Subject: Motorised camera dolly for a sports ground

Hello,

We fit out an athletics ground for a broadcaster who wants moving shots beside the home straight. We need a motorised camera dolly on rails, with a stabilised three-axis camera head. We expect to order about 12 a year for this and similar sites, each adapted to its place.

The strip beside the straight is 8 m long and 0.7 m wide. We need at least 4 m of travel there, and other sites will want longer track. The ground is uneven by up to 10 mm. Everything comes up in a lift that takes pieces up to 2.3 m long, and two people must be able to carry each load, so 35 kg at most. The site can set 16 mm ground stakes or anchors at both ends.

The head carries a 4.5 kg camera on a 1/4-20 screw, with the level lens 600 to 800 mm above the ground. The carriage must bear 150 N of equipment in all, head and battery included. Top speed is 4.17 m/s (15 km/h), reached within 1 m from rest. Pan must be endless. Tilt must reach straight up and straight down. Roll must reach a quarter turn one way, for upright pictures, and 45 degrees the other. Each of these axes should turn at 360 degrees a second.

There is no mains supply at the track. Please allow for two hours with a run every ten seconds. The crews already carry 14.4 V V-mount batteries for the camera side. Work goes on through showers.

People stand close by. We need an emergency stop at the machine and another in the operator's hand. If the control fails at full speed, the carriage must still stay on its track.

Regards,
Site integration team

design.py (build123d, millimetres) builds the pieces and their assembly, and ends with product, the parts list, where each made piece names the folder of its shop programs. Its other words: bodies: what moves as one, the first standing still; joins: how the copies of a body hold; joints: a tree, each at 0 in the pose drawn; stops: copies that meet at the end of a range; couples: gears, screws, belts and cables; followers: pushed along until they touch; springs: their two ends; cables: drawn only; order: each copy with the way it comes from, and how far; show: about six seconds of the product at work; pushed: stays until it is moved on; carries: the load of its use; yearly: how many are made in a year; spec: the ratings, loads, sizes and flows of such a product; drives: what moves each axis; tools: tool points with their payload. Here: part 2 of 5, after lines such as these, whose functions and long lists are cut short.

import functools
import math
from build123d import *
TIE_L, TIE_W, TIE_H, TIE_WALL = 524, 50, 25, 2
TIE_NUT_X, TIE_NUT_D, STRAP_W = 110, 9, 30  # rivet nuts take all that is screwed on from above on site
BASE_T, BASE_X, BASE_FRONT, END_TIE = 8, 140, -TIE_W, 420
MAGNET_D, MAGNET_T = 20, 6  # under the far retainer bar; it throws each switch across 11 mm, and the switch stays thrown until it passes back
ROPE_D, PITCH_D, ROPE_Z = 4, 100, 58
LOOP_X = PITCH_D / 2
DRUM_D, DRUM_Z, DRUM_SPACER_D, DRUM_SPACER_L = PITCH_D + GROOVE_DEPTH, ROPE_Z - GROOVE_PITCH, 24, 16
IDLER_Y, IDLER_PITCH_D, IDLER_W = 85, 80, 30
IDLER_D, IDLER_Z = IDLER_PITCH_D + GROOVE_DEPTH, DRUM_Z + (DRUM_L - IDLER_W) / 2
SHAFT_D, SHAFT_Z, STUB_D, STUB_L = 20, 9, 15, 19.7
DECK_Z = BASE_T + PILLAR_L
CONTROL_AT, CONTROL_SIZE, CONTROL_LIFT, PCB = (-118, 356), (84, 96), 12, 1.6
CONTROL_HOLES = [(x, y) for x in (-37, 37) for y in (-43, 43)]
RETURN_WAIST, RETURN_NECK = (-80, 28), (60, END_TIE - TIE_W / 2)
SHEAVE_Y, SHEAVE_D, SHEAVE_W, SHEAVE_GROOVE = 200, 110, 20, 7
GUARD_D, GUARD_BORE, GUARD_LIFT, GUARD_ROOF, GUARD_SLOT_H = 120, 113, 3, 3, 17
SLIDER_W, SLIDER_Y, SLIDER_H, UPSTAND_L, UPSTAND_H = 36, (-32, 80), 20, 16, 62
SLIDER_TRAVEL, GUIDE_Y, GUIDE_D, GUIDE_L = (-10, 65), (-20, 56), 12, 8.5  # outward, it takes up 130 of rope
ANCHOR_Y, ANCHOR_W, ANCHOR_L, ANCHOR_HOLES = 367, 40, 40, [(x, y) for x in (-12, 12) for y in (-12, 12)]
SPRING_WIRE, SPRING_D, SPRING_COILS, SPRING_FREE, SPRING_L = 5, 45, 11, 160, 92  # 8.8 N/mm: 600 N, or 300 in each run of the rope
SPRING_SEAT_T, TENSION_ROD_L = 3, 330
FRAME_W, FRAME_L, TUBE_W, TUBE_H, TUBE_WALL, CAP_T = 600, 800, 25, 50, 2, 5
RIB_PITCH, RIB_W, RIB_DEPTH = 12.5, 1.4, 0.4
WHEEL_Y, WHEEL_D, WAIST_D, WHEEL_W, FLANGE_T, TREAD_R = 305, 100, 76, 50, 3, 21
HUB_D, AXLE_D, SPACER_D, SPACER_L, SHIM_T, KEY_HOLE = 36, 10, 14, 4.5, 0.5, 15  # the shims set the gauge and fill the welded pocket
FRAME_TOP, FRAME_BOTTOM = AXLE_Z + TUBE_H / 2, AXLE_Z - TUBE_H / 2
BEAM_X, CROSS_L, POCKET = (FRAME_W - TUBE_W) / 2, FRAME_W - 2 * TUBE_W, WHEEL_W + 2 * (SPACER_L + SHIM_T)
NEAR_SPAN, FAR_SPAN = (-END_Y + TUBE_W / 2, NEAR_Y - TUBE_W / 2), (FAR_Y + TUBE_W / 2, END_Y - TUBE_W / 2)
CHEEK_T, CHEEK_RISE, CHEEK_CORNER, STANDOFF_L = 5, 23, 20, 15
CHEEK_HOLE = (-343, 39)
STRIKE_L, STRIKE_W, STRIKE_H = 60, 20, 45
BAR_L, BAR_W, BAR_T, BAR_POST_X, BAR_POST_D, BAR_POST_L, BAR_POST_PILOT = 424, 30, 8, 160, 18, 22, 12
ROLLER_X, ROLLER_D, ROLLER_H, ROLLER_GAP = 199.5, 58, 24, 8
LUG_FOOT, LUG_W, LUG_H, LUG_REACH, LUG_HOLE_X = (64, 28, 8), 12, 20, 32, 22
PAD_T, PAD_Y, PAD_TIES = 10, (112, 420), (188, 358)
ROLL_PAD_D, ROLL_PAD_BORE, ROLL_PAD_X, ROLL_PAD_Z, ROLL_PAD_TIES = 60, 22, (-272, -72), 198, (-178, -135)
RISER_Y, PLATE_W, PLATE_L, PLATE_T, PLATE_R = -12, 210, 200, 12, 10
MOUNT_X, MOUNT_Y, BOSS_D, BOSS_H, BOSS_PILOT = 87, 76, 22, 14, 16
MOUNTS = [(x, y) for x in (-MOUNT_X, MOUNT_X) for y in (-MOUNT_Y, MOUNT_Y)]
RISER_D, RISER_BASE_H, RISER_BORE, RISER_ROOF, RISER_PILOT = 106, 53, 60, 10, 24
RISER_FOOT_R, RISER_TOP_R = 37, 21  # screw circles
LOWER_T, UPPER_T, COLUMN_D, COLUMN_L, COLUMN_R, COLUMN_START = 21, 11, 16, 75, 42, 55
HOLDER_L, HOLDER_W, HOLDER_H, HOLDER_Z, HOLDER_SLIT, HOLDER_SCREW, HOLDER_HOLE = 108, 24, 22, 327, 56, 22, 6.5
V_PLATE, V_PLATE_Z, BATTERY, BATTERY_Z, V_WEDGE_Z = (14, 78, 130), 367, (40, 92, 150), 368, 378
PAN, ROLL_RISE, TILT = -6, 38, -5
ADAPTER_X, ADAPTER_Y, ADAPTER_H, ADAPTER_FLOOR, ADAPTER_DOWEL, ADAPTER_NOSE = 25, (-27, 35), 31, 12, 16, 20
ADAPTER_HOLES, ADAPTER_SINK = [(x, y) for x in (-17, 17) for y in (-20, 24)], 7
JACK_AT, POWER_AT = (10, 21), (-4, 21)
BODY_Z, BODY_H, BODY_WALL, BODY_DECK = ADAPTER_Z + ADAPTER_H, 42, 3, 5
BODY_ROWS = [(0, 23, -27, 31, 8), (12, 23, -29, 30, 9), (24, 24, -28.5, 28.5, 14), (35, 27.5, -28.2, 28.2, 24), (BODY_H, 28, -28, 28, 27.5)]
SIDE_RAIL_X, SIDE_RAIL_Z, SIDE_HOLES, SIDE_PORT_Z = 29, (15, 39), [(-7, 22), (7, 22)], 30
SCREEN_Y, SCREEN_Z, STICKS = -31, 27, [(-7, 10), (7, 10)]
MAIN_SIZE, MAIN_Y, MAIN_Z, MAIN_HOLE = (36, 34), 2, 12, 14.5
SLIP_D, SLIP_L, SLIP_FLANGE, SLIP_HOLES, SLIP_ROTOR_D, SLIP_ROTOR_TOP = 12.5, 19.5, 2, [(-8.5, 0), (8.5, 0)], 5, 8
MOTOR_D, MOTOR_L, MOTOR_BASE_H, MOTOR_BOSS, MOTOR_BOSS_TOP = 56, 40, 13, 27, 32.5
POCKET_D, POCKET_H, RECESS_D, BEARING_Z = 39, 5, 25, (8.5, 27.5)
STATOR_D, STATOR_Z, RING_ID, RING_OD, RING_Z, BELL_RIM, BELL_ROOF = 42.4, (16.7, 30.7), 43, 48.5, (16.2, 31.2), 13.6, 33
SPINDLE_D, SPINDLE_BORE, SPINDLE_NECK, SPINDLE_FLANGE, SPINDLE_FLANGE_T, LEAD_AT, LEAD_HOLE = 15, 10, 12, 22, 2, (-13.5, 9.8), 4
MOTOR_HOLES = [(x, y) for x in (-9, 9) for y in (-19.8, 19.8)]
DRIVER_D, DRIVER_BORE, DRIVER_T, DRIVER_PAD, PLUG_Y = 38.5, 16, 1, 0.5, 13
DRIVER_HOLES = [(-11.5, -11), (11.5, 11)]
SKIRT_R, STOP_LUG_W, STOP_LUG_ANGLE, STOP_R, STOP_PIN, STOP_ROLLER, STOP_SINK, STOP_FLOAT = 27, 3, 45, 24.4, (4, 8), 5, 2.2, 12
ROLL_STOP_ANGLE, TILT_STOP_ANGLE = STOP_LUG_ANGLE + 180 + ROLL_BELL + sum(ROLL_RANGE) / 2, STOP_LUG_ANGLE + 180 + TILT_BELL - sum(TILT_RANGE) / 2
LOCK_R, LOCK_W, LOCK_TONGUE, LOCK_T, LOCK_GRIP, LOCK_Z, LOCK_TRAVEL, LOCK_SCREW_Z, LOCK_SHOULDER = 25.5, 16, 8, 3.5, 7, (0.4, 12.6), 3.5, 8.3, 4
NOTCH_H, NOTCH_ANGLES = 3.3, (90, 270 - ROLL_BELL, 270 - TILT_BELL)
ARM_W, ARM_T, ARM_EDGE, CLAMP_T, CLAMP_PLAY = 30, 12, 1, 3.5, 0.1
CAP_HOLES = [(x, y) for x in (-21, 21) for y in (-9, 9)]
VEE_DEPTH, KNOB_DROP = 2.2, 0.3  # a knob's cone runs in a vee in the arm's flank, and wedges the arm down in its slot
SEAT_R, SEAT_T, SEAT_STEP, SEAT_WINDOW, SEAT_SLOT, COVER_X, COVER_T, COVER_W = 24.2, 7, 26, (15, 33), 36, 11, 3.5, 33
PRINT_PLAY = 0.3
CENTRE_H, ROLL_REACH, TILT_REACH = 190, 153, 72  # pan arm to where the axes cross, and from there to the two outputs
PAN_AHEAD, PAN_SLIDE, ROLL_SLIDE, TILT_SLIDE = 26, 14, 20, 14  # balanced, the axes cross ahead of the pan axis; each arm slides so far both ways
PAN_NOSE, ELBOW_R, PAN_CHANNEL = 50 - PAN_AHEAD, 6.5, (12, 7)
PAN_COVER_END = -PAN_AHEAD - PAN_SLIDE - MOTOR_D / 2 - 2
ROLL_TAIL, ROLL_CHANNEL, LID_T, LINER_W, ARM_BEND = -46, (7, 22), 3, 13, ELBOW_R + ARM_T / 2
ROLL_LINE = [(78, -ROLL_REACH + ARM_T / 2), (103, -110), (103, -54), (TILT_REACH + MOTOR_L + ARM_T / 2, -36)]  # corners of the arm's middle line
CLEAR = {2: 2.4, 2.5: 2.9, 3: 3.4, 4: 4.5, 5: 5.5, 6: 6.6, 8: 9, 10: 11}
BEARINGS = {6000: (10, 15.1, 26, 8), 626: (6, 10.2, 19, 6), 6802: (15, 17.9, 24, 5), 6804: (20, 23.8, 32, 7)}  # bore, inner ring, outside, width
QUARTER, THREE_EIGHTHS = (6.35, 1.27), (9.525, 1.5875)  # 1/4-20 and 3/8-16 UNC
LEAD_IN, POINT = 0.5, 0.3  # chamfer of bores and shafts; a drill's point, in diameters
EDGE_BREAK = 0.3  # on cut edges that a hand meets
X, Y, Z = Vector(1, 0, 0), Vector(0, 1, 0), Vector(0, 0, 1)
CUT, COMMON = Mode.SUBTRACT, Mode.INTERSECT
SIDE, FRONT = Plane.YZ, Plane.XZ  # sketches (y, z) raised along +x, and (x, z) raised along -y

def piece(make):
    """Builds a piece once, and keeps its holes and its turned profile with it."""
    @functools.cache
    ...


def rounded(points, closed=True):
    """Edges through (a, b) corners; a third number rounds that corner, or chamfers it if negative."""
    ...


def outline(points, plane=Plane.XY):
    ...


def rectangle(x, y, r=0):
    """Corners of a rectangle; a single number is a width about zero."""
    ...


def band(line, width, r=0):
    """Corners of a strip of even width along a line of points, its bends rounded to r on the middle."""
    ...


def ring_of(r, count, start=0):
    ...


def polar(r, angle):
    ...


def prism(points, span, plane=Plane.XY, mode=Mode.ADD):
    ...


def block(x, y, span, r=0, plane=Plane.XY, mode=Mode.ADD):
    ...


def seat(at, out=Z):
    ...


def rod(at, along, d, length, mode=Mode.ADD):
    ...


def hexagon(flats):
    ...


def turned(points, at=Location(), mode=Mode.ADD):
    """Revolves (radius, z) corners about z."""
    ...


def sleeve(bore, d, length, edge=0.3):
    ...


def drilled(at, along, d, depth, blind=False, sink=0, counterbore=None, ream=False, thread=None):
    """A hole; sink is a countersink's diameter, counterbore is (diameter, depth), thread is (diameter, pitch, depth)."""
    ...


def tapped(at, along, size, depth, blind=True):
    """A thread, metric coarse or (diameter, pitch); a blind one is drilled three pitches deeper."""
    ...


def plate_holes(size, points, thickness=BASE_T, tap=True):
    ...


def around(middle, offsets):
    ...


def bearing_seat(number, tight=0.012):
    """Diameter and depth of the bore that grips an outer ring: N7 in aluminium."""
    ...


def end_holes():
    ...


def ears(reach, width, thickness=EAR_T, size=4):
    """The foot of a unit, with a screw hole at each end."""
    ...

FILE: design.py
@piece
def make_main_switch():
    with BuildPart() as p:
        turned([(0, -42), (10, -42), (10, -14), (11, -14), (11, 0), (15, 0), (15, 10, 2), (0, 10)])
        block(8, 34, (10, 24), 3)
    return p.part


@piece
def make_winch_aerial():
    with BuildPart() as p:
        turned([(0, -10), (3, -10), (3, 0), (5, 0), (5, 24, 3), (0, 24)])
        rod((0, 0, 18), Y, 9, 105)
    return p.part


@piece
def make_unit(size, reach, round_body=False):
    """A boxed electrical unit on a foot."""
    with BuildPart() as p:
        ears(reach, size[1] if reach[0] else size[0])
        block(size[0], size[1], (0, size[2]), size[0] / 2 if round_body else 3)
    return p.part


@piece
def make_control_board():
    with BuildPart() as p:
        block(*CONTROL_SIZE, (0, PCB), 3)
        for x, y in CONTROL_HOLES:
            rod((x, y, 0), Z, 3.2, PCB, CUT)
    return p.part


# ================================================================ return unit
SHEAVE_AT = (-LOOP_X, SHEAVE_Y)
ANCHOR_AT, GUIDES, ROD_Z = (-LOOP_X, ANCHOR_Y), [(0, y) for y in GUIDE_Y], ROPE_Z - BASE_T


@piece
def make_return_base():
    (left, right), (front, back), end = RETURN_WAIST, RETURN_NECK, END_TIE + TIE_W / 2
    side = lambda s, waist: [(s * BASE_X, BASE_FRONT, 12), (s * BASE_X, front, 12), (waist, front, 20), (waist, back, 20), (s * BASE_X, back, 12), (s * BASE_X, end, 12)]
    slot = [SHEAVE_Y + y + travel + s * GUIDE_D / 2 for y, travel, s in zip(GUIDE_Y, SLIDER_TRAVEL, (-1, 1))]
    with BuildPart() as p:
        prism(side(1, right) + side(-1, left)[::-1], (0, BASE_T))
        prism([(x - LOOP_X, y, r) for x, y, r in rectangle(GUIDE_D + 0.5, tuple(slot), GUIDE_D / 2)], (0, BASE_T), mode=CUT)
        end_holes()
        plate_holes(6, around(ANCHOR_AT, ANCHOR_HOLES), tap=False)
    return p.part


UPSTAND_Y = (SLIDER_Y[1] - UPSTAND_L, SLIDER_Y[1])


@piece
def make_tension_block():  # its upstand brings the spring's pull into the rope's plane
    (front, back), inner = SLIDER_Y, UPSTAND_Y[0]
    with BuildPart() as p:
        prism([(front, 0), (back, 0), (back, UPSTAND_H, 4), (inner, UPSTAND_H, 4), (inner, SLIDER_H, 6.5), (front, SLIDER_H, 4)], SLIDER_W, SIDE)
        drilled((0, 0, 0), Z, CLEAR[8], SLIDER_H, counterbore=(14, 9))
        for x, y in GUIDES:
            tapped((x, y, 0), Z, 6, 13)
        tapped((0, back, ROD_Z), -Y, 8, UPSTAND_L, blind=False)
    return p.part


@piece
def make_anchor_block():
    with BuildPart() as p:
        block(ANCHOR_W, ANCHOR_L, (0, ROD_Z + ANCHOR_W / 2))
        drilled((0, ANCHOR_L / 2, ROD_Z), -Y, CLEAR[8], ANCHOR_L)
        for x, y in ANCHOR_HOLES:
            tapped((x, y, 0), Z, 6, 15)
    return p.part


@piece
def make_tension_spring():
    with BuildPart() as p:
        turned([(SPRING_D / 2 - SPRING_WIRE, 0), (SPRING_D / 2, 0), (SPRING_D / 2, SPRING_L), (SPRING_D / 2 - SPRING_WIRE, SPRING_L)])
    return p.part


@piece
def make_spring_seat():
    r, pilot, top = SPRING_D / 2 + 1.5, SPRING_D / 2 - SPRING_WIRE - 0.5, SPRING_SEAT_T + 8
    with BuildPart() as p:
        turned([(CLEAR[8] / 2, 0), (r, 0, -LEAD_IN), (r, SPRING_SEAT_T), (pilot, SPRING_SEAT_T), (pilot, top, -1), (CLEAR[8] / 2, top)])
    return p.part


SHEAVE_SEAT = ROPE_Z - SHEAVE_W / 2 - BASE_T - SLIDER_H


@piece
def make_sheave_post():
    r, top = AXLE_D / 2 - 0.005, SHEAVE_SEAT + SHEAVE_W - 0.4
    with BuildPart() as p:
        turned([(0, 0), (12, 0, -LEAD_IN), (12, SHEAVE_SEAT - 2, -1), (SPACER_D / 2, SHEAVE_SEAT - 2), (SPACER_D / 2, SHEAVE_SEAT), (r, SHEAVE_SEAT), (r, top, -LEAD_IN), (0, top)])
        tapped((0, 0, 0), Z, 8, 12)
        tapped((0, 0, top), -Z, 6, 16)
    return p.part


@piece
def make_sheave():
    outside, width = bearing_seat(6000)
    half, r = SHEAVE_W / 2, SHEAVE_D / 2
    with BuildPart() as p:
        turned([(10.5, width - half), (outside / 2, width - half), (outside / 2, -half, -LEAD_IN), (r, -half, -1), (r, half, -1), (outside / 2, half, -LEAD_IN), (outside / 2, half - width), (10.5, half - width)])
        Torus((PITCH_D - ROPE_D) / 2 + SHEAVE_GROOVE, SHEAVE_GROOVE, mode=CUT)  # wide, for the rope that rises to the carriage
    return p.part


GUARD_SLOTS = [rectangle((x - ROPE_D, x + ROPE_D), (-48, -8), ROPE_D) for x in (-LOOP_X, LOOP_X)]


@piece
def make_sheave_guard():  # keeps a slack rope in the groove, and fingers out of it
    rim, hole = -SHEAVE_W - GUARD_LIFT, CLEAR[6] / 2
    with BuildPart() as p:
        turned([(hole, 0), (GUARD_BORE / 2, 0, 1), (GUARD_BORE / 2, rim, -LEAD_IN), (GUARD_D / 2, rim, -LEAD_IN), (GUARD_D / 2, GUARD_ROOF, -1), (hole, GUARD_ROOF)])
        for slot in GUARD_SLOTS:
            prism(slot, (rim, rim + GUARD_SLOT_H), mode=CUT)
    return p.part


@piece
def make_spacer(bore, d, length):
    with BuildPart() as p:
        sleeve(bore, d, length)
    return p.part


def make_drum_spacer():
    return make_spacer(SHAFT_D + 0.2, DRUM_SPACER_D, DRUM_SPACER_L)


def make_idler_sleeve():
    return make_spacer(SHAFT_D + 0.2, DRUM_SPACER_D, DECK_Z - IDLER_Z - IDLER_W)


def make_sheave_spacer():
    return make_spacer(AXLE_D + 0.2, SPACER_D, SHEAVE_W - 2 * BEARINGS[6000][3])


# ================================================================ carriage
def frame_tube(span):
    """The ribbed 50 x 25 tube, along y."""
    side = [q for z in (-RIB_PITCH, 0, RIB_PITCH) for q in ((TUBE_W / 2, z - RIB_W / 2), (TUBE_W / 2 - RIB_DEPTH, z), (TUBE_W / 2, z + RIB_W / 2))]
    half = [(TUBE_W / 2, -TUBE_H / 2, 1), *side, (TUBE_W / 2, TUBE_H / 2, 1)]
    along = (-span[1], -span[0])
    prism(half + [(-q[0], -q[1], *q[2:]) for q in half], along, FRONT)
    block(TUBE_W - 2 * TUBE_WALL, TUBE_H - 2 * TUBE_WALL, along, 0.5, FRONT, CUT)


def axle_holes(y):
    """The axle's screw holds the +x wall; its key comes in through the -x wall."""
    drilled((TUBE_W / 2, y, 0), -X, CLEAR[6], TUBE_WALL)
    drilled((-TUBE_W / 2, y, 0), X, KEY_HOLE, TUBE_WALL)


def cross_tube(vents=(1,)):
    frame_tube((-CROSS_L / 2, CROSS_L / 2))
    for s in vents:
        drilled((0, s * CROSS_L / 5, -TUBE_H / 2), Z, 4, TUBE_WALL)  # vent for welding


@piece
def make_side_beam():
    with BuildPart() as p:
        frame_tube((CAP_T - FRAME_L / 2, FRAME_L / 2 - CAP_T))
        for y in (-WHEEL_Y, WHEEL_Y):
            axle_holes(y)
    return p.part


@piece
def make_cross_member():
    with BuildPart() as p:
        cross_tube()
    return p.part


@piece
def make_end_member():
    with BuildPart() as p:
        cross_tube((-1, 1))
        for y in (-BAR_POST_X, BAR_POST_X):
            drilled((0, y, -TUBE_H / 2), Z, BAR_POST_PILOT, TUBE_WALL)
    return p.part


@piece
def make_strike_block():  # backs the end member's wall where the buffer's 2.3 kN meet it
    with BuildPart() as p:
        Box(STRIKE_L, STRIKE_W, STRIKE_H)
    return p.part


@piece
def make_middle_member():
    with BuildPart() as p:
        cross_tube()
        for y in (-MOUNT_X, MOUNT_X):
            drilled((0, y, TUBE_H / 2), -Z, BOSS_PILOT, TUBE_WALL)
    return p.part


@piece
def make_near_support():
    with BuildPart() as p:
        frame_tube((NEAR_SPAN[0] + WHEEL_Y, NEAR_SPAN[1] + WHEEL_Y))
        axle_holes(0)
    return p.part


@piece
def make_far_support():
    with BuildPart() as p:
        frame_tube((FAR_SPAN[0] - WHEEL_Y, FAR_SPAN[1] - WHEEL_Y))
        axle_holes(0)
    return p.part


@piece
def make_support_plate():
    (near, far), top = NEAR_SPAN, TUBE_H / 2 + CHEEK_RISE
    with BuildPart() as p:
        prism([(near, -TUBE_H / 2), (far, -TUBE_H / 2), (far, top, -CHEEK_CORNER), (near, top, -CHEEK_CORNER)], (0, CHEEK_T), SIDE)
        drilled((CHEEK_T, -WHEEL_Y, 0), -X, CLEAR[6], CHEEK_T)
        drilled((CHEEK_T, *CHEEK_HOLE), -X, 5, CHEEK_T)
    return p.part


@piece
def make_end_cap():
    with BuildPart() as p:
        block(TUBE_W + 1, TUBE_H + 1, (0, CAP_T), 2, FRONT)
        fillet(p.faces().sort_by(Axis.Y)[0].edges(), 1.5)
        block(TUBE_W - 2 * TUBE_WALL + 0.08, TUBE_H - 2 * TUBE_WALL + 0.08, (-14, 0), 1, FRONT)
        block(TUBE_W - 8, TUBE_H - 8, (-14, 0), 2, FRONT, CUT)
    return p.part


@piece
def make_plate_boss():
    pilot = BOSS_PILOT / 2 - 0.1
    with BuildPart() as p:
        turned([(0, -7), (pilot, -7, -LEAD_IN), (pilot, 0), (BOSS_D / 2, 0), (BOSS_D / 2, BOSS_H, -LEAD_IN), (0, BOSS_H)])
        tapped((0, 0, BOSS_H), -Z, 10, BOSS_H + 7, blind=False)
    return p.part


@piece
def make_bar_post():
    pilot, top = BAR_POST_PILOT / 2 - 0.1, BAR_POST_L + 3
    with BuildPart() as p:
        turned([(0, 0), (BAR_POST_D / 2, 0, -LEAD_IN), (BAR_POST_D / 2, BAR_POST_L), (pilot, BAR_POST_L), (pilot, top, -LEAD_IN), (0, top)])
        tapped((0, 0, 0), Z, 8, 14)
    return p.part


@piece
def make_wheel_tread():
    half, r = WHEEL_W / 2 - FLANGE_T, WHEEL_D / 2 - 0.5
    with BuildPart() as p:
        turned([(HUB_D / 2, -half, -1), (r, -half), (r, half), (HUB_D / 2, half, -1)])
        Torus(WAIST_D / 2 + TREAD_R, TREAD_R, mode=CUT)
    return p.part


@piece
def make_wheel_flange():  # its hub is knurled, and 0.08 tight in the tread
    outside, width = bearing_seat(6000)
    hub, face = HUB_D / 2 + 0.04, WHEEL_W / 2
    with BuildPart() as p:
        turned([(10.5, 1), (hub, 1, -1), (hub, face - FLANGE_T), (WHEEL_D / 2, face - FLANGE_T, -EDGE_BREAK), (WHEEL_D / 2, face, -LEAD_IN), (outside / 2, face, -LEAD_IN), (outside / 2, face - width), (10.5, face - width)])
    return p.part


@piece
def make_wheel_axle():  # shorter than the pocket, so that its screws clamp rings and spacers
    r, half = AXLE_D / 2 - 0.005, POCKET / 2 - 0.2
    with BuildPart() as p:
        turned([(0, -half), (r, -half, -LEAD_IN), (r, half, -LEAD_IN), (0, half)])
        tapped((0, 0, half), -Z, 6, 16)
        tapped((0, 0, -half), Z, 6, 16)
    return p.part


def make_inner_spacer():
    return make_spacer(AXLE_D + 0.2, SPACER_D, WHEEL_W - 2 * BEARINGS[6000][3])


def make_outer_spacer():
    return make_spacer(AXLE_D + 0.2, SPACER_D, SPACER_L)


def make_axle_standoff():
    return make_spacer(CLEAR[6], SPACER_D, STANDOFF_L)


def make_roller_spacer():
    return make_spacer(6.1, 10, ROLLER_GAP)


@piece
def make_retainer_bar():  # its screws lie underneath
    with BuildPart() as p:
        block(BAR_L, BAR_W, (0, BAR_T))
        for s in (-1, 1):
            drilled((s * ROLLER_X, 0, BAR_T), -Z, 6.1, BAR_T)
            plate_holes(8, [(s * BAR_POST_X, 0)], BAR_T, tap=False)
            plate_holes(6, [(s * LUG_HOLE_X, 0)], BAR_T, tap=False)
        tapped((TIE_NUT_X, 0, 0), Z, 3, 4.8)  # for the switches' magnet
    return p.part


@piece
def make_switch_magnet():
    with BuildPart() as p:
        rod((0, 0, 0), Z, MAGNET_D, MAGNET_T)
        sunk((0, 0, MAGNET_T), -Z, 3, MAGNET_T)
    return p.part


@piece
def make_roller():  # on two bearings
    outside, width = bearing_seat(626, 0.08)
    bore, r = outside / 2, ROLLER_D / 2
    with BuildPart() as p:
        turned([(7.5, -width - ROLLER_GAP), (bore, -width - ROLLER_GAP), (bore, -ROLLER_H, -LEAD_IN), (r, -ROLLER_H, 11.5), (r, 0, 11.5), (bore, 0, -LEAD_IN), (bore, -width), (7.5, -width)])
    return p.part


@piece
def make_tow_lug():  # the far end has the same bar, rollers and lug
    length, width, thick = LUG_FOOT
    nose = LUG_REACH + LUG_H / 2
    with BuildPart() as p:
        prism([(-length / 2, width / 2, 5), (-length / 2, -width / 2, 5), (-LUG_W / 2, -width / 2, 4.5), (-LUG_W / 2, -nose), (LUG_W / 2, -nose), (LUG_W / 2, -width / 2, 4.5), (length / 2, -width / 2, 5), (length / 2, width / 2, 5)], (0, thick))
        block(LUG_W, (-nose, width / 2), (0, LUG_H))
        prism([(-nose, 0, LUG_H / 2), (width, 0), (width, LUG_H), (-nose, LUG_H, LUG_H / 2)], length, SIDE, COMMON)
        drilled((LUG_W / 2, -LUG_REACH, LUG_H / 2), -X, 9.5, LUG_W)
        plate_holes(6, [(-LUG_HOLE_X, 0), (LUG_HOLE_X, 0)], thick)
    return p.part


def wire_form(points, d, plane):
    path = plane * rounded(points, closed=False)
    sweep(Face(Wire.make_circle(d / 2, Plane(path @ 0, z_dir=path % 0))), path)


@piece
def make_shackle():
    with BuildPart() as p:
        wire_form([(-10.5, 0), (-10.5, -32, 10.5), (10.5, -32, 10.5), (10.5, 0)], 7, Plane.XY)
        for s in (-1, 1):
            turned([(0, 6.3), (11, 6.3, 1), (11, 14.7, 2), (0, 14.7)], seat((0, 0, 0), s * X))
        drilled((-14.7, 0, 0), X, 8.1, 8.4)
        tapped((14.7, 0, 0), -X, 6, 8.4, blind=False)
    return p.part


@piece
def make_shackle_pin():  # its shoulder tightens on the tapped eye
    with BuildPart() as p:
        turned([(0, -29.4), (3, -29.4, -0.6), (3, -21), (4, -21), (4, 0.2), (6.5, 0.2), (6.5, 4.2, 1.3), (0, 4.2)])
        prism(hexagon(5), (1.5, 4.2), mode=CUT)
    return p.part


CARABINER = [(-19, -28), (0, -15, 12), (0, 12, 12), (-37, 20, 40), (-83, 5, 16), (-77, -23, 9), (-66, -24)]


@piece
def make_carabiner():
    with BuildPart() as p:
        wire_form(CARABINER, 9, SIDE)
    return p.part


@piece
def make_carabiner_gate():
    a, b = Vector(0, *CARABINER[0]), Vector(0, *CARABINER[-1])
    length = (b - a).length
    with BuildPart() as p:
        turned([(0, 2.9), (8.5, 2.9, -2), (8.5, 27, -2), (5, 27), (5, length - 0.2), (0, length - 0.2)], seat(a, b - a))
    return p.part


PAD_LOW, PAD_WAIST = FRAME_BOTTOM - 22, FRAME_BOTTOM - 18


@piece
def make_side_pad():
    near, far = PAD_Y
    with BuildPart() as p:
        prism([(near, PAD_LOW, 6), (PAD_TIES[0] - 25, PAD_LOW), (PAD_TIES[0] - 5, PAD_WAIST), (PAD_TIES[1] + 5, PAD_WAIST), (far, FRAME_BOTTOM - 8, 6), (far, FRAME_TOP, 4), (PAD_TIES[0] - 5, FRAME_TOP), (near, FRAME_TOP + 9, 6)], (-PAD_T, 0), SIDE)
    return p.part


@piece
def make_end_pad():
    with BuildPart() as p:
        rod((ROLL_PAD_X[0], 0, 0), X, ROLL_PAD_D, ROLL_PAD_X[1] - ROLL_PAD_X[0])
        rod((ROLL_PAD_X[0], 0, 0), X, ROLL_PAD_BORE, ROLL_PAD_X[1] - ROLL_PAD_X[0], CUT)
    return p.part


@piece
def make_side_tie():
    with BuildPart() as p:
        for t, mode in ((1.2, Mode.ADD), (0, CUT)):
            prism([(-PAD_T - t, PAD_WAIST - t), (t / 2, PAD_WAIST - t), (TUBE_W + t, FRAME_BOTTOM - t / 2), (TUBE_W + t, FRAME_TOP + t), (-PAD_T - t, FRAME_TOP + t)], 4.8, FRONT, mode)
        block((TUBE_W - 7, TUBE_W + 1), 7, (FRAME_TOP + 0.6, FRAME_TOP + 7))
    return p.part


@piece
def make_end_tie():
    with BuildPart() as p:
        for t, mode in ((1.2, Mode.ADD), (0, CUT)):
            r, far, low = ROLL_PAD_D / 2 + t, TUBE_W + ROLL_PAD_D + t, ROLL_PAD_Z - ROLL_PAD_D / 2 - t
            prism([(-t, FRAME_BOTTOM - t), (TUBE_W + t, FRAME_BOTTOM - t), (far - r + 9, low), (far, low + 9, 14), (far, low + 2 * r, r), (TUBE_W + 17, low + 2 * r, 20), (-t, FRAME_TOP + t)], 4.8, SIDE, mode)
    return p.part


# ================================================================ plate, riser and battery
COLUMNS, RISER_FOOT, RISER_TOP = ring_of(COLUMN_R, 3, COLUMN_START), ring_of(RISER_FOOT_R, 4, 45), ring_of(RISER_TOP_R, 3)


def sunk(at, along, size, depth):
    drilled(at, along, CLEAR[size], depth, sink=2.24 * size)


@piece
def make_mounting_plate():
    with BuildPart() as p:
        block(PLATE_W, PLATE_L, (0, PLATE_T), PLATE_R)
        chamfer(p.faces().sort_by(Axis.Z)[-1].edges(), 1)
        for x, y in MOUNTS:
            sunk((x, y, PLATE_T), -Z, 10, PLATE_T)
        plate_holes(6, RISER_FOOT, PLATE_T, tap=False)
    return p.part


@piece
def make_riser_base():  # hollow, with a pilot and screws from below
    r, top, roof, pilot = RISER_D / 2, RISER_BASE_H, RISER_BASE_H - RISER_ROOF, RISER_PILOT / 2 - 0.03
    with BuildPart() as p:
        turned([(0, roof), (RISER_BORE / 2, roof, 1), (RISER_BORE / 2, 0, -LEAD_IN), (r, 0, -LEAD_IN), (r, 7, 1), (45, 16, 5), (45, 26, -1), (43, 26), (43, 45, -1), (41.5, 45), (41.5, top, -LEAD_IN), (pilot, top), (pilot, top + 3, -LEAD_IN), (0, top + 3)])
        for x, y in RISER_FOOT:
            tapped((x, y, 0), Z, 6, 15)
        for x, y in RISER_TOP:
            drilled((x, y, top), -Z, CLEAR[6], RISER_ROOF)
    return p.part


@piece
def make_lower_disc():
    with BuildPart() as p:
        turned([(0, 3.5), (RISER_PILOT / 2, 3.5), (RISER_PILOT / 2, 0, -LEAD_IN), (RISER_D / 2, 0, -LEAD_IN), (RISER_D / 2, LOWER_T, -LEAD_IN), (0, LOWER_T)])
        for x, y in RISER_TOP:
            tapped((x, y, 0), Z, 6, 12)
        for x, y in COLUMNS:
            drilled((x, y, 0), Z, CLEAR[6], LOWER_T, counterbore=(11, 7))
    return p.part


@piece
def make_riser_post():
    with BuildPart() as p:
        turned([(0, 0), (COLUMN_D / 2, 0, -LEAD_IN), (COLUMN_D / 2, COLUMN_L, -LEAD_IN), (0, COLUMN_L)])
        tapped((0, 0, 0), Z, 6, 16)
        tapped((0, 0, COLUMN_L), -Z, 6, 16)
    return p.part


@piece
def make_upper_disc():  # 3/8-16 UNC screw and a 4 mm dowel
    with BuildPart() as p:
        sleeve(9.8, RISER_D, UPPER_T, LEAD_IN)
        for x, y in COLUMNS:
            sunk((x, y, UPPER_T), -Z, 6, UPPER_T)
        drilled((0, ADAPTER_DOWEL, UPPER_T), -Z, 3.98, UPPER_T, ream=True)
    return p.part


@piece
def make_battery_arm():  # a slit collar round one post
    half = HOLDER_W / 2
    with BuildPart() as p:
        prism([(-HOLDER_L, -half), (half, -half, half), (half, half, half), (-HOLDER_L, half)], (0, HOLDER_H))
        drilled((0, 0, HOLDER_H), -Z, COLUMN_D + 0.05, HOLDER_H, ream=True)
        drilled((-HOLDER_SCREW, -half, HOLDER_H / 2), Y, CLEAR[6], half)
        tapped((-HOLDER_SCREW, half, HOLDER_H / 2), -Y, 6, half, blind=False)
        block((-HOLDER_SLIT, 0), 4, (0, HOLDER_H), 2, mode=CUT)
        for y in (-HOLDER_HOLE, HOLDER_HOLE):
            tapped((-HOLDER_L, y, HOLDER_H / 2), X, 4, 12)
    return p.part


@piece
def make_tommy_screw():
    with BuildPart() as p:
        turned([(0, -24), (3, -24, -0.6), (3, 0), (7, 0), (7, 18, 2), (0, 18)])
        turned([(0, -10), (3.5, -10, 1), (3.5, -6), (2.5, -6), (2.5, 56), (3.5, 56), (3.5, 61, 1), (0, 61)], seat((0, 0, 11), (-0.08, -1, 0)))
    return p.part


def v_wedge(top, grow, mode):
    """The V-mount's dovetailed wedge, point down, standing out of x = 0."""
    rows = [outline([(-w, -22), (w, -22), (w + 0.2 * (top + 22), top), (-w - 0.2 * (top + 22), top)], SIDE.offset(x)) for x, w in ((0, 8 + grow), (5 + grow, 11 + grow))]
    loft([Pos(0, 0, V_WEDGE_Z) * row for row in rows], mode=mode)


DTAP_AT = (-26, 402)


@piece
def make_v_plate():
    thick, width, height = V_PLATE
    with BuildPart() as p:
        block(width, (V_PLATE_Z - height / 2, V_PLATE_Z + height / 2), (0, thick), 6, SIDE)
        v_wedge(52, 0.03, CUT)
        prism([(5.1, V_WEDGE_Z + 22.05), (4.4, V_WEDGE_Z + 22.05), (5.1, V_WEDGE_Z + 26)], 12, FRONT)  # the catch
        block((3, 11), (-width / 2 - 5, 0), (V_PLATE_Z - 56, V_PLATE_Z - 20), 2)  # its release
        block((DTAP_AT[0] - 4, DTAP_AT[0] + 4), (DTAP_AT[1] - 7, DTAP_AT[1] + 7), (8, thick), 1, SIDE, CUT)  # D-tap socket
        for y in (-HOLDER_HOLE, HOLDER_HOLE):
            drilled((0, y, HOLDER_Z), X, CLEAR[4], thick, counterbore=(7.5, 7))
    return p.part


@piece
def make_battery():
    thick, width, height = BATTERY
    low, high = BATTERY_Z - height / 2, BATTERY_Z + height / 2
    with BuildPart() as p:
        block(width, (low, high), (-thick, 0), 9, SIDE)
        fillet(p.faces().sort_by(Axis.X)[0].edges(), 5)
        block(width - 20, (low + 10, high - 11), (-thick, 0.6 - thick), 4, SIDE, CUT)
        block(14, (low + 4, low + 22), (-thick, 2 - thick), 6, SIDE, CUT)
        for k in range(4):  # charge lamps
            rod((-thick + 16, -width / 2, low + 50 + 6 * k), Y, 2.5, 0.6, CUT)
        v_wedge(22, 0, Mode.ADD)
    return p.part


@piece
def make_dtap_plug():
    with BuildPart() as p:
        block(8.06, 14.06, (-5.9, 0), 1, SIDE)
        block(14, (-18, 12), (0, 15), 3, SIDE)
        rod((8, 0, -18), -Z, 7, 8)
    return p.part


@piece
def make_dc_plug():
    with BuildPart() as p:
        turned([(0, -9), (2.78, -9), (2.78, 0), (4, 0), (4, 12), (5, 12), (5, 24), (3, 32), (0, 32)])
    return p.part


@piece
def make_dc_socket():
    with BuildPart() as p:
        turned([(0, -13), (3.25, -13), (3.25, -8), (4, -8), (4, 0), (5, 0), (5, 2), (2.75, 2), (2.75, -7.1), (0, -7.1)])
    return p.part


@piece
def make_power_switch():
    with BuildPart() as p:
        turned([(0, -16), (5, -16), (5, -8), (6, -8), (6, 0), (7, 0), (7, 1.5, -0.5), (4.5, 1.5), (4.5, 3.5, 1), (0, 3.5)])
    return p.part


# ================================================================ gimbal: adapter and body
@piece
def make_gimbal_adapter():
    near = ADAPTER_Y[0]
    with BuildPart() as p:
        block(2 * ADAPTER_X, ADAPTER_Y, (0, ADAPTER_H), 9)
        prism([(-16, near + 1), (-16, near), (-11, near, 4.5), (-11, near - 8, 3), (11, near - 8, 3), (11, near, 4.5), (16, near), (16, near + 1)], (0, ADAPTER_NOSE))
        block(36, (-14, 19), (ADAPTER_FLOOR, ADAPTER_H), 4.5, mode=CUT)  # room for the leads
        tapped((0, 0, 0), Z, THREE_EIGHTHS, ADAPTER_FLOOR, blind=False)
        drilled((0, ADAPTER_DOWEL, 0), Z, 4.1, ADAPTER_FLOOR)
        for x, y in ADAPTER_HOLES:
            drilled((x, y, 0), Z, CLEAR[4], ADAPTER_H, counterbore=(8, ADAPTER_SINK))
        for (y, z), d in ((JACK_AT, 8), (POWER_AT, 12)):
            tapped((-ADAPTER_X, y, z), X, (d, 1), ADAPTER_X - 18, blind=False)
    return p.part


def body_shape(wall):
    return [outline(rectangle(2 * (half - wall), (back + wall, front - wall), r - wall), Plane.XY.offset(z)) for z, half, back, front, r in BODY_ROWS]


@piece
def make_gimbal_body():
    deck = BODY_H - BODY_DECK
    with BuildPart() as room:
        loft(body_shape(BODY_WALL))
        block(80, 80, (deck, BODY_H), mode=CUT)
    with BuildPart() as p:
        loft(body_shape(0))
        turned([(POCKET_D / 2 - 2.2, BODY_H), (POCKET_D / 2 - 0.2, BODY_H), (POCKET_D / 2 - 0.2, BODY_H + 1.2, -0.4), (POCKET_D / 2 - 2.2, BODY_H + 1.2)])  # centres the pan motor
        block(34, (3, BODY_H - 2), (22, -SCREEN_Y), 4, FRONT)
        for s in (-1, 1):  # NATO rails
            block(24, SIDE_RAIL_Z, tuple(sorted((s * 21, s * SIDE_RAIL_X))), 2, SIDE)
        add(room.part, mode=CUT)
        for x, y in ADAPTER_HOLES:
            rod((x, y, 0), Z, 9.4, 10)
            rod((x, y, 0), Z, 5, 8, CUT)
        for s in (-1, 1):
            block(tuple(sorted((s * (MAIN_HOLE - 3), s * 22))), (MAIN_Y - 3, MAIN_Y + 3), (MAIN_Z, MAIN_Z + 7), 1)
            rod((s * MAIN_HOLE, MAIN_Y, MAIN_Z), Z, 1.7, 7, CUT)
            block(SEAT_WINDOW[0], (s * PLUG_Y - 3.5, s * PLUG_Y + 3.5), (deck, BODY_H), 2, mode=CUT)
            for y, z in SIDE_HOLES:
                rod((s * SIDE_RAIL_X, y, z), -s * X, 4, 6.5, CUT)
            rod((s * SIDE_RAIL_X, 0, SIDE_PORT_Z), -s * X, 5, 12, CUT)
        for x, y in MOTOR_HOLES:
            rod((x, y, deck), Z, CLEAR[2.5], BODY_DECK, CUT)
            rod((x, y, deck), -Z, 6 + 2 * PRINT_PLAY, 20, CUT)
        rod((0, 0, deck), Z, SLIP_ROTOR_D + 3, BODY_DECK, CUT)
        for x, y in SLIP_HOLES:
            rod((x, y, deck), Z, 1.7, BODY_DECK, CUT)
        block(28 + 2 * PRINT_PLAY, (SCREEN_Z - 10 - PRINT_PLAY, SCREEN_Z + 10 + PRINT_PLAY), (-SCREEN_Y - 3, -SCREEN_Y), 1, FRONT, CUT)
        block(12, (SCREEN_Z - 4, SCREEN_Z + 4), (18, -SCREEN_Y), 1, FRONT, CUT)
        for x, z in STICKS:
            rod((x, SCREEN_Y, z), Y, 8 + 2 * PRINT_PLAY, 10, CUT)
    return p.part


@piece
def make_gimbal_screen():
    with BuildPart() as p:
        block(28, 20, (0, 3), 1, FRONT)
    return p.part


@piece
def make_panel_control(height):
    with BuildPart() as p:
        turned([(0, -9), (4, -9), (4, 0), (5.5, 0), (5.5, 1), (2.5, 1), (2.5, height - 2), (4.5, height - 2), (4.5, height, 0.8), (0, height)])
    return p.part


@piece
def make_slip_ring():  # screwed under the body's deck
    bore = SLIP_ROTOR_D / 2 + 0.15
    with BuildPart() as p:
        block(22, 14, (-SLIP_FLANGE, 0), 4)
        rod((0, 0, 0), -Z, SLIP_D, SLIP_L)
        rod((0, 0, 0), -Z, 2 * bore, SLIP_L - 3, CUT)
        for x, y in SLIP_HOLES:
            drilled((x, y, 0), -Z, 2.6, SLIP_FLANGE)
    return p.part

@piece
def make_slip_ring_rotor():
    with BuildPart() as p:
        turned([(0, 3.1 - SLIP_L), (SLIP_ROTOR_D / 2, 3.1 - SLIP_L), (SLIP_ROTOR_D / 2, BODY_DECK + SLIP_ROTOR_TOP, -0.3), (0, BODY_DECK + SLIP_ROTOR_TOP)])
    return p.part


@piece
def make_main_board():
    with BuildPart() as p:
        block(*MAIN_SIZE, (0, PCB), 2)
        for x in (-MAIN_HOLE, MAIN_HOLE):
            rod((x, 0, 0), Z, 2.4, PCB, CUT)
    return p.part


@piece
def make_receiver():
    with BuildPart() as p:
        block((-14, 22), (11, 75), (-18, 0), 4, SIDE)
        chamfer(p.faces().sort_by(Axis.X)[0].edges(), 2)
        block((-8, 16), (34, 68), (-18, -17.3), 2, SIDE, CUT)
        for y, z in SIDE_HOLES:
            drilled((-18, y, z), X, CLEAR[3], 18, counterbore=(6, 6.5))
    return p.part


@piece
def make_focus_wheel():
    axle = seat((16.5, 8, 45), -Y)
    with BuildPart() as p:
        block(26, SIDE_RAIL_Z, (0, 11.5), 3, SIDE)
        turned([(0, 0), (14, 0, 2), (14, 21), (12, 21), (12, 23), (16.5, 23, -1), (16.5, 44, -1.5), (13, 44), (13, 43.4), (0, 43.4)], axle)
        with BuildSketch(Plane(axle).offset(26)):
            with PolarLocations(16.7, 24):
                Circle(0.8)
        extrude(amount=15, mode=CUT)
        for y, z in SIDE_HOLES:
            drilled((11.5, y, z), -X, CLEAR[3], 11.5)
    return p.part


# ================================================================ gimbal: the motor of each axis, its inside
LOCK_SEAT = Plane((0, -LOCK_R, 0), x_dir=X, z_dir=-Y)  # its y runs along the motor's axis
STOP_ARC = [polar(STOP_R, TILT_STOP_ANGLE + k * STOP_FLOAT) for k in (-1, 0, 1)]


@piece
def make_motor_base():
    outside, width = bearing_seat(6802)
    bore, boss, (low, high) = outside / 2, MOTOR_BOSS / 2 - 0.02, BEARING_Z
    with BuildPart() as p:
        turned([(bore - 1.2, low + width), (bore, low + width), (bore, low, -0.3), (RECESS_D / 2, low), (RECESS_D / 2, POCKET_H), (POCKET_D / 2, POCKET_H), (POCKET_D / 2, 0, -0.3), (MOTOR_D / 2, 0, -LEAD_IN),
                (MOTOR_D / 2, MOTOR_BASE_H, -0.3), (boss + 1, MOTOR_BASE_H), (boss + 1, STATOR_Z[0]), (boss, STATOR_Z[0]), (boss, MOTOR_BOSS_TOP, -0.3), (bore, MOTOR_BOSS_TOP, -0.3), (bore, high), (bore - 1.2, high)])
        for x, y in MOTOR_HOLES:
            tapped((x, y, 0), Z, 2.5, MOTOR_BASE_H, blind=False)
        for x, y in DRIVER_HOLES:
            tapped((x, y, POCKET_H), Z, 2, MOTOR_BASE_H - POCKET_H, blind=False)
        drilled((*LEAD_AT, POCKET_H), Z, LEAD_HOLE, MOTOR_BASE_H - POCKET_H)
        drilled((*polar(STOP_R, ROLL_STOP_ANGLE), 0), Z, STOP_PIN[0] - 0.02, MOTOR_BASE_H, ream=True)
        with BuildSketch(Plane.XY.offset(MOTOR_BASE_H)):
            SlotArc(Edge.make_three_point_arc(*STOP_ARC), STOP_ROLLER + 0.1)
        extrude(amount=STOP_SINK, dir=-Z, mode=CUT)
        block(LOCK_W + 0.2, (0, MOTOR_BASE_H), (0, MOTOR_D), 0, LOCK_SEAT, CUT)
        tapped((0, -LOCK_R, LOCK_SCREW_Z), Y, 3, 5)
    return p.part


LOCK_BODY = (LOCK_Z[0], LOCK_Z[1] - LOCK_TRAVEL)
LOCK_SLOT = rectangle(LOCK_SHOULDER + 0.2, (LOCK_SCREW_Z - LOCK_TRAVEL - LOCK_SHOULDER / 2, LOCK_SCREW_Z + LOCK_SHOULDER / 2), LOCK_SHOULDER / 2)


@piece
def make_lock_bolt():
    low, waist = LOCK_BODY
    side = [(LOCK_W / 2, low, 1), (LOCK_W / 2, waist, 1), (LOCK_TONGUE / 2, waist, 1.6), (LOCK_TONGUE / 2, LOCK_Z[1], -0.6)]
    with BuildPart() as p:
        prism(side + [(-x, y, r) for x, y, r in side[::-1]], (0, LOCK_GRIP))
        block(LOCK_W - 5, (0, MOTOR_BASE_H), (LOCK_T, LOCK_GRIP), mode=CUT)  # leaves two ridges for the thumb
        prism(LOCK_SLOT, (0, LOCK_T), mode=CUT)
    return p.part


@piece
def make_lock_screw():  # its shoulder leaves the wave washer its room
    top = LOCK_T + 0.5
    with BuildPart() as p:
        turned([(0, -4), (1.5, -4, -0.3), (1.5, 0), (LOCK_SHOULDER / 2, 0), (LOCK_SHOULDER / 2, top), (4, top), (4, top + 2.5, -0.4), (0, top + 2.5)])
        prism(hexagon(2), (top + 0.5, top + 2.5), mode=CUT)
    return p.part


@piece
def make_stator():
    low, high = STATOR_Z
    with BuildPart() as p:
        turned([(MOTOR_BOSS / 2, low), (STATOR_D / 2, low), (STATOR_D / 2, high), (MOTOR_BOSS / 2, high)])
        with BuildSketch(Plane.XY.offset(low)):
            with PolarLocations(18.6, 18, 10):
                Rectangle(6, 1.2)
        extrude(amount=high - low, mode=CUT)
        with BuildSketch(Plane.XY.offset(low - 1.5)):
            with PolarLocations(17.9, 18):
                Rectangle(4.4, 3.6)
        extrude(amount=high - low + 3)
    return p.part


@piece
def make_magnet_ring():
    low, high = RING_Z
    with BuildPart() as p:
        turned([(RING_ID / 2 + 1.5, low), (RING_OD / 2, low), (RING_OD / 2, high), (RING_ID / 2 + 1.5, high)])
        with BuildSketch(Plane.XY.offset(STATOR_Z[0])):
            with PolarLocations(RING_ID / 2 + 0.9, 20):
                Rectangle(1.8, 5.4)
        extrude(amount=STATOR_Z[1] - STATOR_Z[0])
    return p.part


BELL_TOP, KNOB_Z = MOTOR_L + ARM_T + CLAMP_PLAY, MOTOR_L + ARM_T / 2 - KNOB_DROP
NOTCH = rectangle((LOCK_R - 0.2, MOTOR_D / 2 + 3), LOCK_TONGUE + 0.2, 1.6)
NOTCHES = [Plane.XY.rotated((0, 0, angle)) for angle in NOTCH_ANGLES]


@piece
def make_motor_bell():
    ring, seat_z = RING_OD / 2 + 0.02, MOTOR_L - SPINDLE_FLANGE_T
    with BuildPart() as p:
        turned([(SPINDLE_D / 2, BELL_ROOF), (ring - 1.3, BELL_ROOF), (ring - 1.3, RING_Z[1]), (ring, RING_Z[1]), (ring, BELL_RIM, -0.3), (MOTOR_D / 2, BELL_RIM, -0.3), (MOTOR_D / 2, BELL_TOP, -LEAD_IN),
                (SPINDLE_FLANGE / 2 + 0.1, BELL_TOP), (SPINDLE_FLANGE / 2 + 0.1, seat_z), (SPINDLE_D / 2, seat_z, -0.3)])
        with BuildSketch(Plane.XY.offset(BELL_RIM)) as skirt:
            Circle(SKIRT_R)
            with PolarLocations(SKIRT_R, 1, STOP_LUG_ANGLE):
                Rectangle(10, STOP_LUG_W, mode=CUT)
            fillet([v for v in skirt.vertices() if Vector(v).length > SKIRT_R - 1 and v.Y > 1], 1.6)
        extrude(amount=RING_Z[0] - BELL_RIM, mode=CUT)
        for plane in NOTCHES:
            prism(NOTCH, (BELL_RIM, BELL_RIM + NOTCH_H), plane, CUT)
        block(ARM_W + CLAMP_PLAY, MOTOR_D, (MOTOR_L, BELL_TOP), mode=CUT)  # the arm slides here to balance
        for x, y in CAP_HOLES:
            tapped((x, y, BELL_TOP), -Z, 3, 8)
        tapped((MOTOR_D / 2, 0, KNOB_Z), -X, 5, (MOTOR_D - ARM_W) / 2, blind=False)
    return p.part


KNOB_TIP = ARM_W / 2 - VEE_DEPTH + KNOB_DROP


@piece
def make_arm_knob():
    with BuildPart() as p:
        turned([(0, 0), (2.5, 2.5), (2.5, 17), (5, 17), (5, 22), (2.5, 24), (0, 24)])
        prism([(-4, 20), (4, 20), (8, 25, 2), (8, 32, 2.5), (-8, 32, 2.5), (-8, 25, 2)], 4, FRONT)
    return p.part


SPINDLE_THREAD = (14, 0.75, 3.6, 8)  # diameter, pitch, from, to


@piece
def make_motor_shaft():  # the harness's plugs pass its bore on edge; its nut draws flange, bell and inner rings together
    r, bore, neck, top, seat_z = SPINDLE_D / 2, SPINDLE_BORE / 2, SPINDLE_NECK / 2 - 0.02, MOTOR_L - 0.1, MOTOR_L - SPINDLE_FLANGE_T
    d, _, start, end = SPINDLE_THREAD
    with BuildPart() as p:
        turned([(bore, 1), (neck, 1, -0.2), (neck, start), (d / 2, start + d / 2 - neck), (d / 2, end), (neck, end), (neck, end + 1.5), (r - 0.005, end + 1.5, -0.2), (r - 0.005, BELL_ROOF + 0.2), (r + 0.015, BELL_ROOF + 0.5),
                (r + 0.015, seat_z), (SPINDLE_FLANGE / 2, seat_z), (SPINDLE_FLANGE / 2, top), (bore, top, -1)])
    return p.part


@piece
def make_preload_nut():
    with BuildPart() as p:
        turned([(SPINDLE_THREAD[0] / 2, 0), (10, 0, -0.3), (10, 2.2), (8.9, 3), (SPINDLE_THREAD[0] / 2, 3)])
        with BuildSketch():
            with PolarLocations(10, 4):
                Rectangle(2.4, 2.5)
        extrude(amount=2.9, mode=CUT)
    return p.part


def make_motor_spacer():  # lapped some microns short on fitting, so that the nut preloads the bearings
    return make_spacer(SPINDLE_D + 0.2, 17.8, BEARING_Z[1] - BEARING_Z[0] - BEARINGS[6802][3])


@piece
def make_driver_board():
    with BuildPart() as p:
        rod((0, 0, 0), Z, DRIVER_D, DRIVER_T)
        rod((0, 0, 0), Z, DRIVER_BORE, DRIVER_T, CUT)
        for x, y in DRIVER_HOLES:  # it lies parts down, turned about y
            rod((-x, y, 0), Z, 2.2, DRIVER_T, CUT)
    return p.part


@piece
def make_board_pad():  # insulates the driver board's back, and passes its heat to the base
    with BuildPart() as p:
        rod((0, 0, 0), Z, DRIVER_D, DRIVER_PAD)
        rod((0, 0, 0), Z, RECESS_D - 3, DRIVER_PAD, CUT)
        for x, y in DRIVER_HOLES:
            rod((x, y, 0), Z, CLEAR[2], DRIVER_PAD, CUT)
        rod((*LEAD_AT, 0), Z, LEAD_HOLE - 1, DRIVER_PAD, CUT)
    return p.part


@piece
def make_clamp_cap():
    with BuildPart() as p:
        turned([(0, 0), (MOTOR_D / 2, 0), (MOTOR_D / 2, CLAMP_T, -1), (0, CLAMP_T)])
        for x, y in CAP_HOLES:
            sunk((x, y, CLAMP_T), -Z, 3, CLAMP_T)
    return p.part


# ================================================================ gimbal: arms and covers
RISE = Vector(0, math.cos(math.radians(ROLL_RISE)), math.sin(math.radians(ROLL_RISE)))
ROLL_SEAT = Plane(Z * CENTRE_H - RISE * (ROLL_REACH + MOTOR_L), x_dir=X, z_dir=RISE)  # on the pan arm
TILT_SEAT = Plane(X * (TILT_REACH + MOTOR_L), x_dir=Y, z_dir=-X)  # on the roll arm


def bar(points, plane):
    """An arm's body, with its long edges chamfered."""
    solid = Solid.extrude(outline(points, plane.offset(-ARM_W / 2)), plane.z_dir * ARM_W)
    flanks = solid.faces().filter_by(plane)
    add(solid.chamfer(ARM_EDGE, None, flanks[0].edges() + flanks[1].edges()))


# each arm's vee: its middle on the flank, the way that it runs, the flank's outward way, and half its length
PAN_VEE = (Vector(-ARM_W / 2, -PAN_AHEAD, ARM_T / 2), Y, -X, PAN_SLIDE)
ROLL_VEE = (Vector(0, ARM_W / 2, ARM_T / 2 - ROLL_REACH), X, Y, ROLL_SLIDE)
TILT_VEE = (Vector(TILT_REACH - ARM_T / 2, ARM_W / 2, 0), Z, Y, TILT_SLIDE)


def vee(middle, along, out, half):
    """The groove for a knob's cone; its ends stop the slackened arm."""
    plane = Plane(middle, x_dir=along, z_dir=out)
    prism([(-VEE_DEPTH, 0), (0, -VEE_DEPTH), (VEE_DEPTH, 0)], 2 * half, Plane(middle, x_dir=plane.y_dir, z_dir=along), CUT)
    for s in (-1, 1):
        turned([(0, -VEE_DEPTH), (VEE_DEPTH, 0), (0, 0)], plane.location * Pos(s * half, 0, 0) * Rot(0, 0, 90), CUT)


def motor_seat(plane):
    """The end of an arm that carries a motor; the plane's y runs to the arm's root."""
    with BuildSketch(plane, mode=Mode.PRIVATE) as corners:
        with Locations((0, -SEAT_R)):
            Rectangle(ARM_W + 4, 16)
        Circle(SEAT_R, mode=CUT)
    extrude(corners.sketch, ARM_T, dir=-plane.z_dir, mode=CUT)
    block(ARM_W, (-SEAT_STEP, SEAT_STEP), (-ARM_T, -SEAT_T), 0, plane, CUT)
    block(*SEAT_WINDOW, (-ARM_T, 0), 4.5, plane, CUT)
    block(8, (0, SEAT_SLOT), (-ARM_T, -3), 4, plane, CUT)
    for x, y in MOTOR_HOLES:
        drilled(plane.from_local_coords((x, y, -SEAT_T)), plane.z_dir, CLEAR[2.5], SEAT_T)
    for x in (-COVER_X, COVER_X):
        tapped(plane.from_local_coords((x, 0, -SEAT_T)), plane.z_dir, 2, SEAT_T, blind=False)


def pan_line(depth, nose, top):
    """The pan arm's run at a depth under its outer face, as (y, z): nose, elbow, top."""
    end = ROLL_SEAT.from_local_coords((0, top, depth - ARM_T))
    elbow = end + ROLL_SEAT.y_dir * ((depth - end.Z) / ROLL_SEAT.y_dir.Z)
    return [(nose, depth), (elbow.Y, depth), (end.Y, end.Z)]


def pan_profile():
    points = band(pan_line(ARM_T / 2, PAN_NOSE, -SEAT_R - 1.5), ARM_T, ARM_BEND)
    return [(*points[0][:2], 3), *points[1:-1], (*points[-1][:2], 5)]


PAN_WAYS = [rectangle(PAN_CHANNEL[0], span, PAN_CHANNEL[0] / 2) for span in ((-150, PAN_SLIDE - PAN_AHEAD + PAN_CHANNEL[0] / 2), (SEAT_STEP - PAN_CHANNEL[0], 130))]  # cable ways


@piece
def make_pan_arm():
    depth = PAN_CHANNEL[1]
    with BuildPart() as p:
        bar(pan_profile(), SIDE)
        motor_seat(ROLL_SEAT)
        vee(*PAN_VEE)
        prism(PAN_WAYS[0], (0, depth), mode=CUT)
        prism(PAN_WAYS[1], (-ARM_T, depth - ARM_T), ROLL_SEAT, CUT)
    return p.part


def head_cover(length, blend):
    """The shell over a motor seat, which narrows to the arm's width."""
    deep = ARM_T + COVER_T
    with BuildPart(mode=Mode.PRIVATE) as p:
        with BuildSketch(Plane.XY.offset(-0.2)) as plan:
            Circle(MOTOR_D / 2)
            Rectangle(COVER_W, length + 10, align=(Align.CENTER, Align.MIN))
            fillet(plan.vertices().filter_by_position(Axis.Y, 15, 25), blend)
        extrude(amount=0.2 - deep)
        fillet(p.faces().sort_by(Axis.Z)[0].edges().sort_by(Axis.Y)[:-1], 4.4)
        block(80, (length, length + 11), (-deep, 0), mode=CUT)
        rod((0, 0, 0), -Z, 2 * (SEAT_R + PRINT_PLAY), ARM_T + PRINT_PLAY, CUT)
        block(ARM_W + 2 * PRINT_PLAY, (0, length), (-ARM_T - PRINT_PLAY, 0), mode=CUT)
        for x in (-COVER_X, COVER_X):
            rod((x, 0, -SEAT_T), -Z, 7.4, deep - SEAT_T - 1)
            drilled((x, 0, -deep), Z, CLEAR[2], deep - SEAT_T, counterbore=(4.4, 4.5))
    return p.part


@piece
def make_pan_cover():
    thick, joint = ARM_T + COVER_T - 0.2, 62
    middle = thick / 2 - COVER_T
    with BuildPart() as p:
        prism(band(pan_line(middle, PAN_COVER_END, joint), thick, ELBOW_R + ARM_T - middle), COVER_W, SIDE)
        outer = Wire(rounded([(*q, ELBOW_R + ARM_T + COVER_T if k == 1 else 0) for k, q in enumerate(pan_line(-COVER_T, PAN_COVER_END, joint))], closed=False))
        fillet([e for e in p.edges() if abs(e.center().X) > 1 and outer.distance_to((e.position_at(0.5).Y, e.position_at(0.5).Z, 0)) < 0.01], 4.4)
        prism(band(pan_line(ARM_T / 2 + 1, 0, joint - 5), ARM_T + 2 + 2 * PRINT_PLAY, ARM_BEND - 1), ARM_W + 2 * PRINT_PLAY, SIDE, CUT)
        add(ROLL_SEAT * head_cover(joint, 45))
        block((-COVER_W / 2 - 3, -COVER_W / 2 + 1), (42, 60), (-10, -3), 1.5, ROLL_SEAT)  # thumb rest
    return p.part


@piece
def make_tilt_cover():
    with BuildPart() as p:
        add(head_cover(SEAT_STEP + 3, 5))
    return p.part


def roll_line(tail, top):
    return [(tail, ROLL_LINE[0][1]), *ROLL_LINE, (ROLL_LINE[-1][0], top)]


def roll_profile():
    points = band(roll_line(ROLL_TAIL, SEAT_R + 1.5), ARM_T, ARM_BEND)
    return [(*points[0][:2], 4), *points[1:-1], (*points[-1][:2], 4)]


def roll_way(width):
    return [(x, z, r or width / 2) for x, z, r in band(roll_line(-ROLL_SLIDE - LINER_W / 2 - 4 - width / 2, width / 2 - SEAT_STEP - 4), width, ARM_BEND)]


def roll_slot(width):
    """The harness runs in this slot as the arm is slid to balance."""
    return rectangle(2 * ROLL_SLIDE + width, width, width / 2)


ROLL_WALL = (ARM_T - ROLL_CHANNEL[0]) / 2


@piece
def make_roll_arm():
    with BuildPart() as p:
        bar(roll_profile(), FRONT)
        motor_seat(TILT_SEAT)
        vee(*ROLL_VEE)
        prism(roll_way(ROLL_CHANNEL[0]), (ARM_W / 2 - ROLL_CHANNEL[1], ARM_W / 2), FRONT, CUT)  # cable way
        prism(roll_slot(LINER_W), (-ROLL_REACH, ARM_T / 2 - ROLL_REACH), mode=CUT)
    return p.part
